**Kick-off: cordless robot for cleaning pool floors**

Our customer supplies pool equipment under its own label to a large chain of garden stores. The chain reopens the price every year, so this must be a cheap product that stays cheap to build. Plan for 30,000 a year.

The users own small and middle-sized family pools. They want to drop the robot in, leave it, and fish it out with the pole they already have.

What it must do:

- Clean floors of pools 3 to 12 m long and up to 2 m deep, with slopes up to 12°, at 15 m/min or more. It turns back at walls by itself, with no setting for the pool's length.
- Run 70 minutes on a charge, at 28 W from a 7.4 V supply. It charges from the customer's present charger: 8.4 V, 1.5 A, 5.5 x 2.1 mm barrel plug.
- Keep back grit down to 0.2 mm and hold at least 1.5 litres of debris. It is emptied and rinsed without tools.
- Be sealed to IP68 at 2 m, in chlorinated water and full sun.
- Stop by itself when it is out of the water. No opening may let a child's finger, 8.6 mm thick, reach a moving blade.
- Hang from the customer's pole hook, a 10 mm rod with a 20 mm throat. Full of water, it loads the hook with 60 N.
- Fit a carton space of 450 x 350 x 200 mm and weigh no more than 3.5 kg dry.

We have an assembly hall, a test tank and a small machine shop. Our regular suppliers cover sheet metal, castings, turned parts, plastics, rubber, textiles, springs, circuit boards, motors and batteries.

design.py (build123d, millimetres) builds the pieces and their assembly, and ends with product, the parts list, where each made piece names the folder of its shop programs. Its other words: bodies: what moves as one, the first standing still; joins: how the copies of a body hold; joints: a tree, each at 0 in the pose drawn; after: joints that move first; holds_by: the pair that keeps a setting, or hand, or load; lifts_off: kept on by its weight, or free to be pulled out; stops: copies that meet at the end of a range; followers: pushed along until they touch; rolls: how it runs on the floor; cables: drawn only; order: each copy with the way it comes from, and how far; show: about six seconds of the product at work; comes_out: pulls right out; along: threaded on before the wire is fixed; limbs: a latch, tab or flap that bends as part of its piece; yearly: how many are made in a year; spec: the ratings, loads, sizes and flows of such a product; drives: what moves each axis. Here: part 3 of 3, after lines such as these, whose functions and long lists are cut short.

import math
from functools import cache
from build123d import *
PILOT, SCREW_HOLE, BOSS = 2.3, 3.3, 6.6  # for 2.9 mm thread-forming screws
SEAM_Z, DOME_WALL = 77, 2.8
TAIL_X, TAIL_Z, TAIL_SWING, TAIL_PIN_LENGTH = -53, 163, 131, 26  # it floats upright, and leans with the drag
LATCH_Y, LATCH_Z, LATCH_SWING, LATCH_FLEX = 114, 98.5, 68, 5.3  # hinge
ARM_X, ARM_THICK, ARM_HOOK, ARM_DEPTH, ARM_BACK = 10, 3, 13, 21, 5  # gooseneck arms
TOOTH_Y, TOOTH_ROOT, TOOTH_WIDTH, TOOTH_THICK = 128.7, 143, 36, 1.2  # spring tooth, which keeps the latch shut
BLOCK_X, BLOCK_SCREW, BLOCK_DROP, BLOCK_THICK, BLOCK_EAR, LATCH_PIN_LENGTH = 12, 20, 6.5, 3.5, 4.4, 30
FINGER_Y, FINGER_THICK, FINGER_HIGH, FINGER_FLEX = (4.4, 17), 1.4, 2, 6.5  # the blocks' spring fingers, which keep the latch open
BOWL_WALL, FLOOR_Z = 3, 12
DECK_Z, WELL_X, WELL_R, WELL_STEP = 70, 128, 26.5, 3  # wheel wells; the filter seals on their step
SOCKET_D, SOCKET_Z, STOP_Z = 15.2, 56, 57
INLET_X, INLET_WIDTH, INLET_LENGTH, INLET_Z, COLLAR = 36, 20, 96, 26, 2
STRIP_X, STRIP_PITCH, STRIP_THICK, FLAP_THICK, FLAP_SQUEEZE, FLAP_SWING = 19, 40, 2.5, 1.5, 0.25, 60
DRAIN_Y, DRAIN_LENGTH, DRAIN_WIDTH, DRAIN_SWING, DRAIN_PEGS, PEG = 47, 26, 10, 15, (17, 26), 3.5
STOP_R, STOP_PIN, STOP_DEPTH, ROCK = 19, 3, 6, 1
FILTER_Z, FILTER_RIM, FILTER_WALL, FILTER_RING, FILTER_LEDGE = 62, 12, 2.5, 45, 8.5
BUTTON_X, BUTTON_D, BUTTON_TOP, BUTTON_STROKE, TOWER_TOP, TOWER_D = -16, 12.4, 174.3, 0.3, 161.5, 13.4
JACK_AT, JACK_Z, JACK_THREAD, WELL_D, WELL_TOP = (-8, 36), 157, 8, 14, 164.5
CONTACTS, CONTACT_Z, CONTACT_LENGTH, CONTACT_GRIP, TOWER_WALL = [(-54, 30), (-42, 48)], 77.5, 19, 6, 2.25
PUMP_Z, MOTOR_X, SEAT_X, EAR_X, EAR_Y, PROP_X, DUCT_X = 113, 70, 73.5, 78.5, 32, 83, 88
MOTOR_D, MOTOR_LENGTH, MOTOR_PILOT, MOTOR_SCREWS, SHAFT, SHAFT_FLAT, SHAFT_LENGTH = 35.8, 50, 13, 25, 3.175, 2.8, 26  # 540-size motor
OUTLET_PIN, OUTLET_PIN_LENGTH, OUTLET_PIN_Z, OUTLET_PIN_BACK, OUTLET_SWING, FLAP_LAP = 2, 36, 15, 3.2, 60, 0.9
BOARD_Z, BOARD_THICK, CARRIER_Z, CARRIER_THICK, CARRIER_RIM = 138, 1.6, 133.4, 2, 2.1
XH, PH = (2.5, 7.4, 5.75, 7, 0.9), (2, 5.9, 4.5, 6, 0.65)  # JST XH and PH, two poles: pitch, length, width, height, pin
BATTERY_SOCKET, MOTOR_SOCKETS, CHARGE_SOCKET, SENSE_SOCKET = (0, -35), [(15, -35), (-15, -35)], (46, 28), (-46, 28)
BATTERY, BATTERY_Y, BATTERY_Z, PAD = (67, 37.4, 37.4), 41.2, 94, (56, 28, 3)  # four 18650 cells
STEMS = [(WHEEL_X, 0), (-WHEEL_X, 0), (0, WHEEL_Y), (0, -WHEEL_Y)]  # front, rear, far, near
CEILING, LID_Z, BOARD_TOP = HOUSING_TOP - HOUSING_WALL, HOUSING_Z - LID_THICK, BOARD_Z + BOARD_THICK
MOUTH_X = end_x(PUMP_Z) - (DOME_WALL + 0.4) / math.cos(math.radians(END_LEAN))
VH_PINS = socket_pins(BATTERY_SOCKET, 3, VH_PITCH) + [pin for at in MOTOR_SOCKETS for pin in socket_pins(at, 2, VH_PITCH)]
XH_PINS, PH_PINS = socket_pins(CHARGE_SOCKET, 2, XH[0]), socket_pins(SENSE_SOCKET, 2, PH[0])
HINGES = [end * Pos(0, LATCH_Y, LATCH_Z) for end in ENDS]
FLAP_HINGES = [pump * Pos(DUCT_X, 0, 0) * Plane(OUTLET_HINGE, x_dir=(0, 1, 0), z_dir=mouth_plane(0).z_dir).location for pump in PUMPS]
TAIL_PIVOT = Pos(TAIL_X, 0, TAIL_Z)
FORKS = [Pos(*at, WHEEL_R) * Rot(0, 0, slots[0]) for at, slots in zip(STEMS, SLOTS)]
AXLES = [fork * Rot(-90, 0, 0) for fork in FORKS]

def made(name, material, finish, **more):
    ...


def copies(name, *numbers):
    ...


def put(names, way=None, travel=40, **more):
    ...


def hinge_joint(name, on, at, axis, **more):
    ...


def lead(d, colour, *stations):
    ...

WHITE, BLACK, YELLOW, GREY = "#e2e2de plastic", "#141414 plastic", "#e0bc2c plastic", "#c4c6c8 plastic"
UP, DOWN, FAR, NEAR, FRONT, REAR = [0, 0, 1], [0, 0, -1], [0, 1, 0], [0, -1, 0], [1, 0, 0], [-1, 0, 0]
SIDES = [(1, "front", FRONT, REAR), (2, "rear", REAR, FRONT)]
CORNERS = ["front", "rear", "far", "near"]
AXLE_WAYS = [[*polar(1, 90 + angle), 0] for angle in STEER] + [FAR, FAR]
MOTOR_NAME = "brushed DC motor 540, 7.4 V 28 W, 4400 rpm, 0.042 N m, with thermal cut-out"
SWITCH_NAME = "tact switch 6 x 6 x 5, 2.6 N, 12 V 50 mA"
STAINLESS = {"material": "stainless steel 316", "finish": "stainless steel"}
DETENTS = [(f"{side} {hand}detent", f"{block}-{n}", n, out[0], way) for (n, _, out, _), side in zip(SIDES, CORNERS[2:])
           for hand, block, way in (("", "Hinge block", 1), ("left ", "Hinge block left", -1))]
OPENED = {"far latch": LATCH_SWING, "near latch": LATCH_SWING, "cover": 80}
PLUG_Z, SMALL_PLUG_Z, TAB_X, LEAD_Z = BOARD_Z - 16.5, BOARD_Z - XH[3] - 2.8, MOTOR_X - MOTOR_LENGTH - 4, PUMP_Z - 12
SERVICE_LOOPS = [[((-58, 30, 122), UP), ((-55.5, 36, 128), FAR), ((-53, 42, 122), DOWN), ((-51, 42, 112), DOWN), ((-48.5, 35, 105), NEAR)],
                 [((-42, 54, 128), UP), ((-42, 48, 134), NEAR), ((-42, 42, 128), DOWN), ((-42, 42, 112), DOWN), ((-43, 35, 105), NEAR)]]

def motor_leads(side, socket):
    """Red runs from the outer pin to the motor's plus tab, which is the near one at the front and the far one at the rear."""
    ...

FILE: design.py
def charge_lead(side, colour):
    (x, y), (jack_x, jack_y), lane = CHARGE_SOCKET, JACK_AT, CHARGE_SOCKET[1] + 18 + side * 1.2
    x += side * XH[0] / 2
    return lead(1.3, colour, ((jack_x - side * 1.5, jack_y + 1.5, JACK_Z - 13), (0, 0.5, -1)), ((jack_x + 14, lane, BOARD_Z), FRONT), ((x - 9, lane, BOARD_Z), FRONT),
                ((x, lane - 2, SMALL_PLUG_Z - 2), DOWN), ((x, y + 8, SMALL_PLUG_Z - 11), NEAR), ((x, y, SMALL_PLUG_Z), UP))


product = {
    "name": "Cordless pool cleaning robot",
    "yearly": 30000,
    "pieces": {
        **made("Bowl", "ABS", BLACK), **made("Handle", "PP", YELLOW), **made("Clamp strip", "ABS", BLACK),
        **made("Inlet flap", "silicone", "black rubber"), **made("Scraper", "silicone", "black rubber"), **made("Drain flap", "silicone", "black rubber"),
        **made("Drain screen", "ABS", BLACK), **made("Drain mesh", "fabric", "white fabric"),
        **made("Ballast plate", "mild steel S235", "zinc steel"), **made("Ballast cover", "ABS", BLACK),
        **made("Fork", "acetal (POM)", BLACK), **made("Wheel", "PP", BLACK), **made("Axle pin", "acetal (POM)", BLACK), **made("Stem clip", "acetal (POM)", BLACK),
        **made("Filter frame", "PP", YELLOW), **made("Filter mesh", "fabric", "white fabric"), **made("Filter sponge", "foam", "#d8d29a foam"), **made("Filter grid", "PP", YELLOW),
        **made("Dome", "ASA", WHITE), **made("Latch", "ASA", WHITE), **made("Hinge block", "acetal (POM)", WHITE), **made("Hinge block left", "acetal (POM)", WHITE),
        **made("Tail left", "PP", BLACK), **made("Tail right", "PP", BLACK), **made("Tail cradle", "acetal (POM)", WHITE),
        **made("Housing", "ABS", GREY), **made("Lid", "ABS", GREY), **made("Carrier", "ABS", "#8c8e90 plastic"), **made("Seal cap", "ABS", GREY),
        **made("Propeller", "acetal (POM)", BLACK), **made("Duct", "ABS", BLACK), **made("Outlet flap", "acetal (POM)", BLACK), **made("Button plate", "ABS", GREY),
        **made("Water contact", "stainless steel 316", "stainless steel"), **made("Board", "FR4", "green"), **made("Battery pad", "foam", "black foam"),
        **made("Plunger", "PC", "clear"), **made("Lens", "PC", "clear"), **made("Button boot", "silicone", "black rubber"), **made("Charge cap", "silicone", "black rubber"),
        **{name: {"bought": "TAPPING 2.9x9.5", **STAINLESS} for name in ("Cradle screw", "Screen screw")},
        **{name: {"bought": "TAPPING 2.9x13", **STAINLESS} for name in ("Handle screw", "Strip screw", "Block screw", "Lid screw", "Unit screw", "Board screw", "Plate screw")},
        "Duct screw": {"bought": "TAPPING 2.9x19", **STAINLESS},
        "Motor screw": {"bought": "ISO7045 M3x8"},  # with a locking patch on its thread
        "Propeller clip": {"bought": "DIN6799 2.3", **STAINLESS},
        "Latch pin": {"bought": "ISO2338 3x30", **STAINLESS}, "Tail pin": {"bought": "ISO2338 3x26", **STAINLESS},
        "Outlet pin": {"bought": "knurled pin 2 x 36", "grams": 0.9, **STAINLESS},  # its knurl is not drawn
        "Magnet": {"bought": "MAGNET 6x4"},
        "Lid O-ring": {"bought": "ORING 155x3", "material": "silicone"},  # 50 Shore A
        "Cap O-ring": {"bought": "ORING 34x2", "material": "rubber EPDM"}, "Socket O-ring": {"bought": "ORING 8x1.5", "material": "rubber EPDM"},
        "Contact O-ring": {"bought": "ORING 3x1.5", "material": "rubber EPDM"}, "Lens O-ring": {"bought": "ORING 4x1.5", "material": "rubber EPDM"},
        "Shaft seal": {"bought": "rotary shaft seal 3.17 x 10 x 5, double lip, greased, with stainless garter spring", "material": "rubber NBR", "finish": "black rubber", "grams": 0.6},
        "Motor": {"bought": MOTOR_NAME, "finish": "zinc steel", "grams": 165,
                  "threads": [{"male": False, "d": 3, "pitch": 0.5, "from": [0, side * MOTOR_SCREWS / 2, 0], "to": [0, side * MOTOR_SCREWS / 2, -6]} for side in (1, -1)]},
        "Motor shaft": {"bought": MOTOR_NAME, "grams": 5, **STAINLESS},
        "Battery pack": {"bought": "lithium-ion battery pack 2S2P 18650, 7.4 V 6.4 Ah 47.4 Wh, with protection and thermistor", "finish": "#1464dc plastic", "grams": 200},
        "Switch": {"bought": SWITCH_NAME, "finish": "black plastic", "grams": 0.2}, "Switch stem": {"bought": SWITCH_NAME, "finish": "black plastic", "grams": 0.05},
        "Charging socket": {"bought": "sealed DC jack socket 5.5 x 2.1, M8, potted, IP68 unmated, 12 V 3 A", "material": "PA6 V0", "finish": "black plastic", "grams": 2,
                            "threads": [{"male": True, "d": JACK_THREAD, "pitch": 1, "from": [0, 0, 0], "to": [0, 0, -8]}]},
        "Socket nut": {"bought": "ISO4035 M8x1"},
        "Contact receptacle": {"bought": "crimp terminal, spring clip for a 3 mm pin", "material": "brass C260", "finish": "tin", "grams": 0.4},
        **{name: {"bought": part, "material": "PA6 V0", "finish": "white plastic", "grams": grams} for name, part, grams in (
            ("Battery header", "connector JST B3P-VH, 10 A", 0.9), ("Battery plug", "connector plug JST VHR-3N, 10 A", 1.2),
            ("Motor header", "connector JST B2P-VH, 10 A", 0.6), ("Motor plug", "connector plug JST VHR-2N, 10 A", 0.8),
            ("Small header", "connector JST B2B-XH-A, 3 A", 0.3), ("Small plug", "connector plug JST XHP-2, 3 A", 0.3),
            ("Sense header", "connector JST B2B-PH-K, 2 A", 0.2), ("Sense plug", "connector plug JST PHR-2, 2 A", 0.2))},
    },
    "bodies": {
        "bowl": ["Bowl-1"],
        "filter": ["Filter frame-1", "Filter mesh-1", "Filter sponge-1", "Filter grid-1"],
        "cover": ["Dome-1", "Housing-1", "Lid-1", "Lid O-ring-1", "Tail cradle-1", "Tail pin-1", "Button plate-1", "Board-1", "Carrier-1", "Switch-1", "Button boot-1",
                  "Lens-1", "Lens O-ring-1", "Charging socket-1", "Socket nut-1", "Charge cap-1", "Battery pack-1", "Battery header-1", "Battery plug-1",
                  "Socket O-ring-1", "Small header-1", "Small plug-1", "Sense header-1", "Sense plug-1", *copies("Lid screw", *range(1, 9)),
                  *(copy for name in ("Block screw", "Unit screw", "Motor screw", "Duct screw", "Board screw") for copy in copies(name, 1, 2, 3, 4)),
                  *(copy for name in ("Latch pin", "Water contact", "Contact O-ring", "Contact receptacle", "Motor", "Seal cap", "Cap O-ring", "Shaft seal", "Duct", "Outlet pin",
                                      "Cradle screw", "Plate screw", "Battery pad", "Motor header", "Motor plug", "Hinge block", "Hinge block left") for copy in copies(name, 1, 2))],
        "tail": ["Tail left-1", "Tail right-1", "Magnet-1"],
        "button": ["Plunger-1", "Switch stem-1"],
        "far latch": ["Latch-1"], "near latch": ["Latch-2"],
        **{f"{end} pump": [f"Motor shaft-{n}", f"Propeller-{n}", f"Propeller clip-{n}"] for n, end, _, _ in SIDES},
        **{f"{end} outlet": [f"Outlet flap-{n}"] for n, end, _, _ in SIDES},
        **{f"{end} fork": [f"Fork-{n}", f"Axle pin-{n}", f"Stem clip-{n}"] for n, end, _, _ in SIDES},
        **{f"{corner} wheel": [f"Wheel-{n}"] for n, corner in enumerate(CORNERS, 1)},
    },
    "joins": [
        *([f"{name}-{n}", "Bowl-1", "snap"] for name in ("Scraper", "Drain flap") for n in (1, 2)),
        *([f"{name}-{n}", f"Fork-{n}", "snap"] for name in ("Axle pin", "Stem clip") for n in (1, 2, 3, 4)),
        *([f"Ballast cover-{n}", "Bowl-1", "weld"] for n in (1, 2)), ["Drain screen-1", "Drain mesh-1", "overmould"],
        ["Filter frame-1", "Filter mesh-1", "overmould"], ["Filter grid-1", "Filter frame-1", "rests"],
        ["Tail left-1", "Tail right-1", "weld"],
        ["Charge cap-1", "Housing-1", "press"], ["Charge cap-1", "Dome-1", "snap"],
        *([name, "Board-1", "solder"] for name in ("Switch-1", "Battery header-1", *copies("Motor header", 1, 2), "Small header-1", "Sense header-1")),
        # The plugs hold by their contacts' springs and their housings' latches
        *([f"{kind} plug-{n}", f"{kind} header-{n}", "press"] for kind, n in (("Battery", 1), ("Motor", 1), ("Motor", 2), ("Small", 1), ("Sense", 1))),
        *([f"{a}-{n}", f"{b}-{n}", "press"] for n in (1, 2) for a, b in (("Shaft seal", "Seal cap"), ("Outlet pin", "Duct"))),
        *([f"Propeller clip-{n}", f"Motor shaft-{n}", "snap"] for n in (1, 2)),
        *([f"Contact receptacle-{n}", f"Water contact-{n}", "clamp"] for n in (1, 2)),
        *([f"Water contact-{n}", "Lid-1", "press"] for n in (1, 2)),  # on a knurl
        *([f"Battery pad-{n}", "Battery pack-1", "glue"] for n in (1, 2)),  # self-adhesive
    ],

    "joints": [
        {"name": "cover", "type": "slide", "on": "bowl", "moves": "cover", "at": [0, 0, SEAM_Z], "axis": UP, "range": [0, 80], "comes_out": True, "lifts_off": True,
         "after": {"far latch": LATCH_SWING, "near latch": LATCH_SWING}},
        {"name": "filter", "type": "slide", "on": "bowl", "moves": "filter", "at": [0, 0, FILTER_Z], "axis": UP, "range": [0, 40], "comes_out": True, "lifts_off": True, "after": OPENED},
        *(hinge_joint(f"{side} latch", "cover", hinge.position, way, range=[0, LATCH_SWING], holds_by="hand", after={f"{side} catch": LATCH_FLEX})
          for side, hinge, way in zip(CORNERS[2:], HINGES, (FRONT, REAR))),  # the lip's pull itself bends the catch over the ledge
        hinge_joint("tail", "cover", TAIL_PIVOT.position, FAR, range=[0, TAIL_SWING], holds_by="load"),
        {"name": "button", "type": "slide", "on": "cover", "moves": "button", "at": [BUTTON_X, 0, BOARD_TOP], "axis": DOWN, "range": [0, BUTTON_STROKE],
         "holds_by": ["Switch-1", "Switch stem-1"]},
        *(hinge_joint(f"{end} pump", "cover", (out[0] * PROP_X, 0, PUMP_Z), back) for _, end, out, back in SIDES),
        *(hinge_joint(f"{end} outlet", "cover", FLAP_HINGES[n - 1].position, [0, back[0], 0], range=[0, OUTLET_SWING], holds_by="load") for n, end, _, back in SIDES),
        # An end fork rises under load and can't swivel. For another angle it is unclipped, drawn out, turned round and clipped in again
        *({"name": f"{end} fork", "type": "slide", "on": "bowl", "moves": f"{end} fork", "at": [*STEMS[n - 1], SOCKET_Z], "axis": UP, "range": [0, ROCK], "holds_by": "load"}
          for n, end, _, _ in SIDES),
        *(hinge_joint(f"{corner} wheel", f"{corner} fork" if n < 2 else "bowl", FORKS[n].position, AXLE_WAYS[n]) for n, corner in enumerate(CORNERS)),
    ],
    "stops": [
        *({"joint": f"{end} fork", "at": at, "between": [f"{name}-{n}", "Bowl-1"]} for n, end, _, _ in SIDES for at, name in ((0, "Stem clip"), (ROCK, "Fork"))),
        *({"joint": f"{end} outlet", "at": 0, "between": [f"Outlet flap-{n}", f"Duct-{n}"]} for n, end, _, _ in SIDES),
        *({"joint": f"{end} outlet", "at": OUTLET_SWING, "between": [f"Outlet flap-{n}", "Dome-1"]} for n, end, _, _ in SIDES),
        *({"joint": f"{side} latch", "at": LATCH_SWING, "between": [f"Latch-{n}", "Dome-1"]} for n, side in enumerate(CORNERS[2:], 1)),
        {"joint": "tail", "at": 0, "between": ["Tail left-1", "Dome-1"]},
        {"joint": "tail", "at": TAIL_SWING, "between": ["Tail left-1", "Tail cradle-1"]},
        {"joint": "button", "at": BUTTON_STROKE, "between": ["Switch stem-1", "Switch-1"]},
    ],
    "limbs": [{"name": f"{end} inlet", "of": f"Inlet flap-{n}", "box": [[INLET_X - INLET_WIDTH / 2 - STRIP_X + 1, -INLET_LENGTH, -1], [INLET_X + INLET_WIDTH, INLET_LENGTH, 5]],
               "at": [out[0] * (INLET_X - INLET_WIDTH / 2 + 1), 0, INLET_Z + FLAP_THICK / 2], "axis": [0, back[0], 0], "range": [0, FLAP_SWING]} for n, end, out, back in SIDES]
    + [{"name": f"{side} drain", "of": f"Drain flap-{n}", "box": [[-DRAIN_WIDTH, DRAIN_PEGS[1] + PEG, -5], [DRAIN_WIDTH, DRAIN_Y + DRAIN_LENGTH, 1]],
        "at": [0, out[0] * (DRAIN_PEGS[1] + PEG), FLOOR_Z - FLAP_THICK / 2], "axis": back, "range": [0, DRAIN_SWING]} for (n, _, out, back), side in zip(SIDES, CORNERS[2:])]
    + [{"name": f"{side} catch", "of": f"Latch-{n}", "box": [[-TOOTH_WIDTH / 2 - 0.2, 10, DECK_Z - TOOTH_THICK - 0.3 - LATCH_Z], [TOOTH_WIDTH / 2 + 0.2, TOOTH_ROOT - LATCH_Y, DECK_Z + 0.5 - LATCH_Z]],
        "at": [0, out[0] * TOOTH_ROOT, DECK_Z - TOOTH_THICK / 2], "axis": out, "range": [0, LATCH_FLEX]} for (n, _, out, _), side in zip(SIDES, CORNERS[2:])]
    + [{"name": name, "of": block, "box": [[-ARM_THICK, min(way * FINGER_Y[1], way * (BOSS / 2 + 0.5)), -2 * BLOCK_DROP], [FINGER_THICK + 0.5, max(way * FINGER_Y[1], way * (BOSS / 2 + 0.5)), -BLOCK_DROP]],
        "at": [out * way * (BLOCK_X + FINGER_THICK / 2), out * (LATCH_Y + FINGER_Y[1]), LATCH_Z - BLOCK_DROP - BLOCK_THICK + FINGER_HIGH / 2], "axis": [0, 0, way], "range": [0, FINGER_FLEX]}
       for name, block, _, out, way in DETENTS],
    "followers": [{"joint": name, "between": [name, f"Latch-{n}"], "toward": -1} for name, _, n, _, _ in DETENTS],
    "rolls": {"along": FRONT, "wheels": [[f"{corner} wheel", f"Wheel-{n}"] for n, corner in enumerate(CORNERS, 1)]},
    "drives": [{"joint": f"{end} pump", "by": [f"Motor-{n}", f"Motor shaft-{n}"], "rated": 0.042, "peak": 0.12, "speed": 26400} for n, end, _, _ in SIDES],
    # Battery rail: the pack, 7.4 V (6 to 8.4), 3.8 A, since an interlock lets only one pump run; a slow 5 A fuse, which a stalled motor (12 A) blows in seconds;
    # three leads (plus, thermistor, minus) to J1.
    # Logic rail: 5 V, 90 mA (135 at its peaks), from the board's 150 mA regulator, for controller, lamps and buzzer, which has a series resistor;
    # the controller switches both linear Hall sensors.
    # Front and rear motor: MOSFETs Q1 and Q2, held to 10 A by their shunts' readings and cut after half a second there; each motor has its own
    # thermal cut-out; two 18 AWG leads each, from J2 and J3, which are wired alike.
    # Charging rail: 8.4 V, 1.5 A from the charger, by the socket on the crown and two leads to J4, a 2 A fuse, the series switch Q7, which is off
    # unless the pack is between 0 and 45 C, and the diode D3. Q4 bridges D3 for the last tenth, and opens each second to see if the charger is still there.
    # Without a charger the bleeder R29 holds the inlet low against D3's leakage.
    # Water contacts: two leads to J5, a smaller plug than J4, with a loop that lets the lid come off; in air they stop both motors.
    # The button, SW1 on the board, starts and stops the robot.
    # The buzzer sounds through the housing's wall, which has no opening for it.
    "cables": [
        *(lead(d, colour, ((x, BATTERY_Y - BATTERY[1] / 2, PUMP_Z - 7), NEAR), ((x, y + 14, PUMP_Z - 7), NEAR), ((x, y, PLUG_Z), UP))
          for (x, y), d, colour in zip(VH_PINS, (1.8, 1.2, 1.8), ("red", "white", "black"))),
        *motor_leads(1, MOTOR_SOCKETS[0]), *motor_leads(-1, MOTOR_SOCKETS[1]),
        charge_lead(-1, "red"), charge_lead(1, "black"),
        *(lead(1.3, "blue", ((*at, CONTACT_Z + CONTACT_LENGTH + 5), UP), *loop, ((*pin, PUMP_Z), UP), ((*pin, BOARD_Z - PH[3] - 2.8), UP))
          for at, loop, pin in zip(CONTACTS, SERVICE_LOOPS, PH_PINS)),
    ],
    "order": [
        put("Housing-1"),
        put("Socket O-ring-1", UP), put("Charging socket-1", UP), put("Socket nut-1", DOWN, 80),
        put("Lens O-ring-1", UP), put("Lens-1", UP), put("Plunger-1", UP), put("Button boot-1", UP), put("Button plate-1", UP), put(copies("Plate screw", 1, 2), UP),
        {"group": "board", "steps": [put("Board-1"), put(["Switch-1", "Switch stem-1"], UP),
                                     put(["Battery header-1", *copies("Motor header", 1, 2), "Small header-1", "Sense header-1"], DOWN), put("Carrier-1", DOWN)]},
        put("@board", DOWN, 70), put(copies("Board screw", 1, 2, 3, 4), DOWN, 70),  # above the motors, which come out again to change it
        *(step for n, _, out, back in SIDES for step in (
            put([f"Motor-{n}", f"Motor shaft-{n}"], path=[[back[0] * (SHAFT_LENGTH + 0.5), 0, 0], [0, 0, -60]]), put(copies("Motor screw", 2 * n - 1, 2 * n), out))),
        put("Battery plug-1", DOWN, 60), put(copies("Motor plug", 1, 2), DOWN, 60), put(["Small plug-1", "Sense plug-1"], DOWN, 60),
        {"group": "battery", "steps": [put("Battery pack-1"), put("Battery pad-1", UP), put("Battery pad-2", DOWN)]},
        put("@battery", DOWN, 60), put("Lid O-ring-1", DOWN),
        {"group": "lid", "steps": [put("Lid-1"), put(copies("Contact O-ring", 1, 2), DOWN), put(copies("Water contact", 1, 2), DOWN), put(copies("Contact receptacle", 1, 2), UP)]},
        put("@lid", DOWN), put(copies("Lid screw", *range(1, 9)), DOWN),
        *(step for n, end, out, back in SIDES for step in (
            {"group": f"{end} cap", "steps": [put(f"Seal cap-{n}"), put(f"Shaft seal-{n}", back), put(f"Cap O-ring-{n}", back)]},
            put(f"@{end} cap", out), put(f"Propeller-{n}", out), put(f"Propeller clip-{n}", UP),
            {"group": f"{end} duct", "steps": [put(f"Duct-{n}"), put(f"Outlet flap-{n}", out), put(f"Outlet pin-{n}", FAR, 50)]},
            put(f"@{end} duct", out), put(copies("Duct screw", 2 * n - 1, 2 * n), out, 80))),
        {"group": "vane", "steps": [put("Tail left-1"), put("Magnet-1", NEAR), put("Tail right-1", NEAR), put("Tail cradle-1", FRONT), put("Tail pin-1", NEAR)]},
        *({"group": f"{side} latch", "steps": [put(f"Latch-{n}"), put(f"Latch pin-{n}", out, 60), put(f"Hinge block-{n}", out), put(f"Hinge block left-{n}", back)]}
          for (n, _, out, back), side in zip(SIDES, CORNERS[2:])),
        {"group": "dome", "steps": [put("Dome-1"), put("@vane", UP, 60), put(copies("Cradle screw", 1, 2), DOWN, 100), put("@far latch", DOWN), put("@near latch", DOWN),
                                    put(copies("Block screw", 1, 2, 3, 4), DOWN, 60)]},
        put("@dome", UP, 130), put(copies("Unit screw", 1, 2, 3, 4), DOWN), put("Charge cap-1", UP),
        *({"group": f"{corner} castor", "steps": [put(f"Fork-{n}"), put(f"Wheel-{n}", DOWN, 50), put(f"Axle pin-{n}", list(Plane(AXLES[n - 1]).z_dir))]}
          for n, corner in enumerate(CORNERS, 1)),
        {"group": "filter", "steps": [put("Filter mesh-1"), put("Filter frame-1", DOWN), put("Filter sponge-1", UP), put("Filter grid-1", UP)]},
        {"group": "screen", "steps": [put("Drain mesh-1"), put("Drain screen-1", DOWN)]},
        {"group": "bowl", "steps": [
            put("Bowl-1"), put(copies("Ballast plate", 1, 2), UP, 70), put(copies("Ballast cover", 1, 2), UP, 70),
            put(copies("Scraper", 1, 2), DOWN), put(copies("Drain flap", 1, 2), DOWN), put("@screen", UP, 70), put(copies("Screen screw", 1, 2), UP, 70),
            put(copies("Inlet flap", 1, 2), UP, 70), put(copies("Clamp strip", 1, 2), UP, 70), put(copies("Strip screw", *range(1, 7)), UP, 70),
            put("Handle-1", UP), put(copies("Handle screw", 1, 2), UP),
            *(put(f"@{corner} castor", DOWN, 80) for corner in CORNERS),
            *(put(f"Stem clip-{n}", path=[[way * 9, 0, 0], [0, 0, 20]]) for n, way in enumerate((1, 1, -1, 1), 1)),
            put("@filter", UP)]},
        put("@bowl", DOWN, 60),  # with both latches swung open; they are snapped shut last
    ],
    "show": [
        {"move": {"tail": 70, "rear pump": 720, "rear outlet": OUTLET_SWING, "front inlet": 45, "rear inlet": 45}, "seconds": 1},
        {"move": {"roll": 400, "rear pump": 3600}, "seconds": 1.5, "steady": True},
        {"move": {"tail": 103, "rear outlet": 0}, "seconds": 0.6},
        {"move": {"tail": TAIL_SWING, "front pump": 720, "front outlet": OUTLET_SWING}, "seconds": 0.6},
        {"move": {"roll": 0, "front pump": 3600}, "seconds": 1.5, "steady": True},
        {"move": {"tail": 0, "front outlet": 0, "front inlet": 0, "rear inlet": 0, "far catch": LATCH_FLEX, "near catch": LATCH_FLEX}, "seconds": 0.5},
        {"move": {"far latch": LATCH_SWING, "near latch": LATCH_SWING}, "seconds": 0.5},
        {"move": {"cover": 80}, "seconds": 0.8},
    ],
    "spec": {"size": [400, None, 175], "grams": 2500, "volts": 7.4, "watts": 28, "ip": 68, "run_hours": 1.17,
             "flows": [{"of": "water", "bar": 0.04, "in": [INLET_X, 0, FLOOR_Z + 2], "out": [out[0] * (MOUTH_X - 1), 0, PUMP_Z - 8], "bore": INLET_WIDTH / 2,
                        "open": {"front inlet": FLAP_SWING, f"{end} outlet": OUTLET_SWING}, "shut": {"front inlet": 0, f"{end} outlet": 0}} for _, end, out, _ in SIDES],
             "loads": [*({"on": "Handle-1", "newtons": 60, "way": way} for way in (REAR, DOWN)),
                       {"in": "Housing-1", "bar": 0.2}]},  # 2 m of water, which presses from outside
}
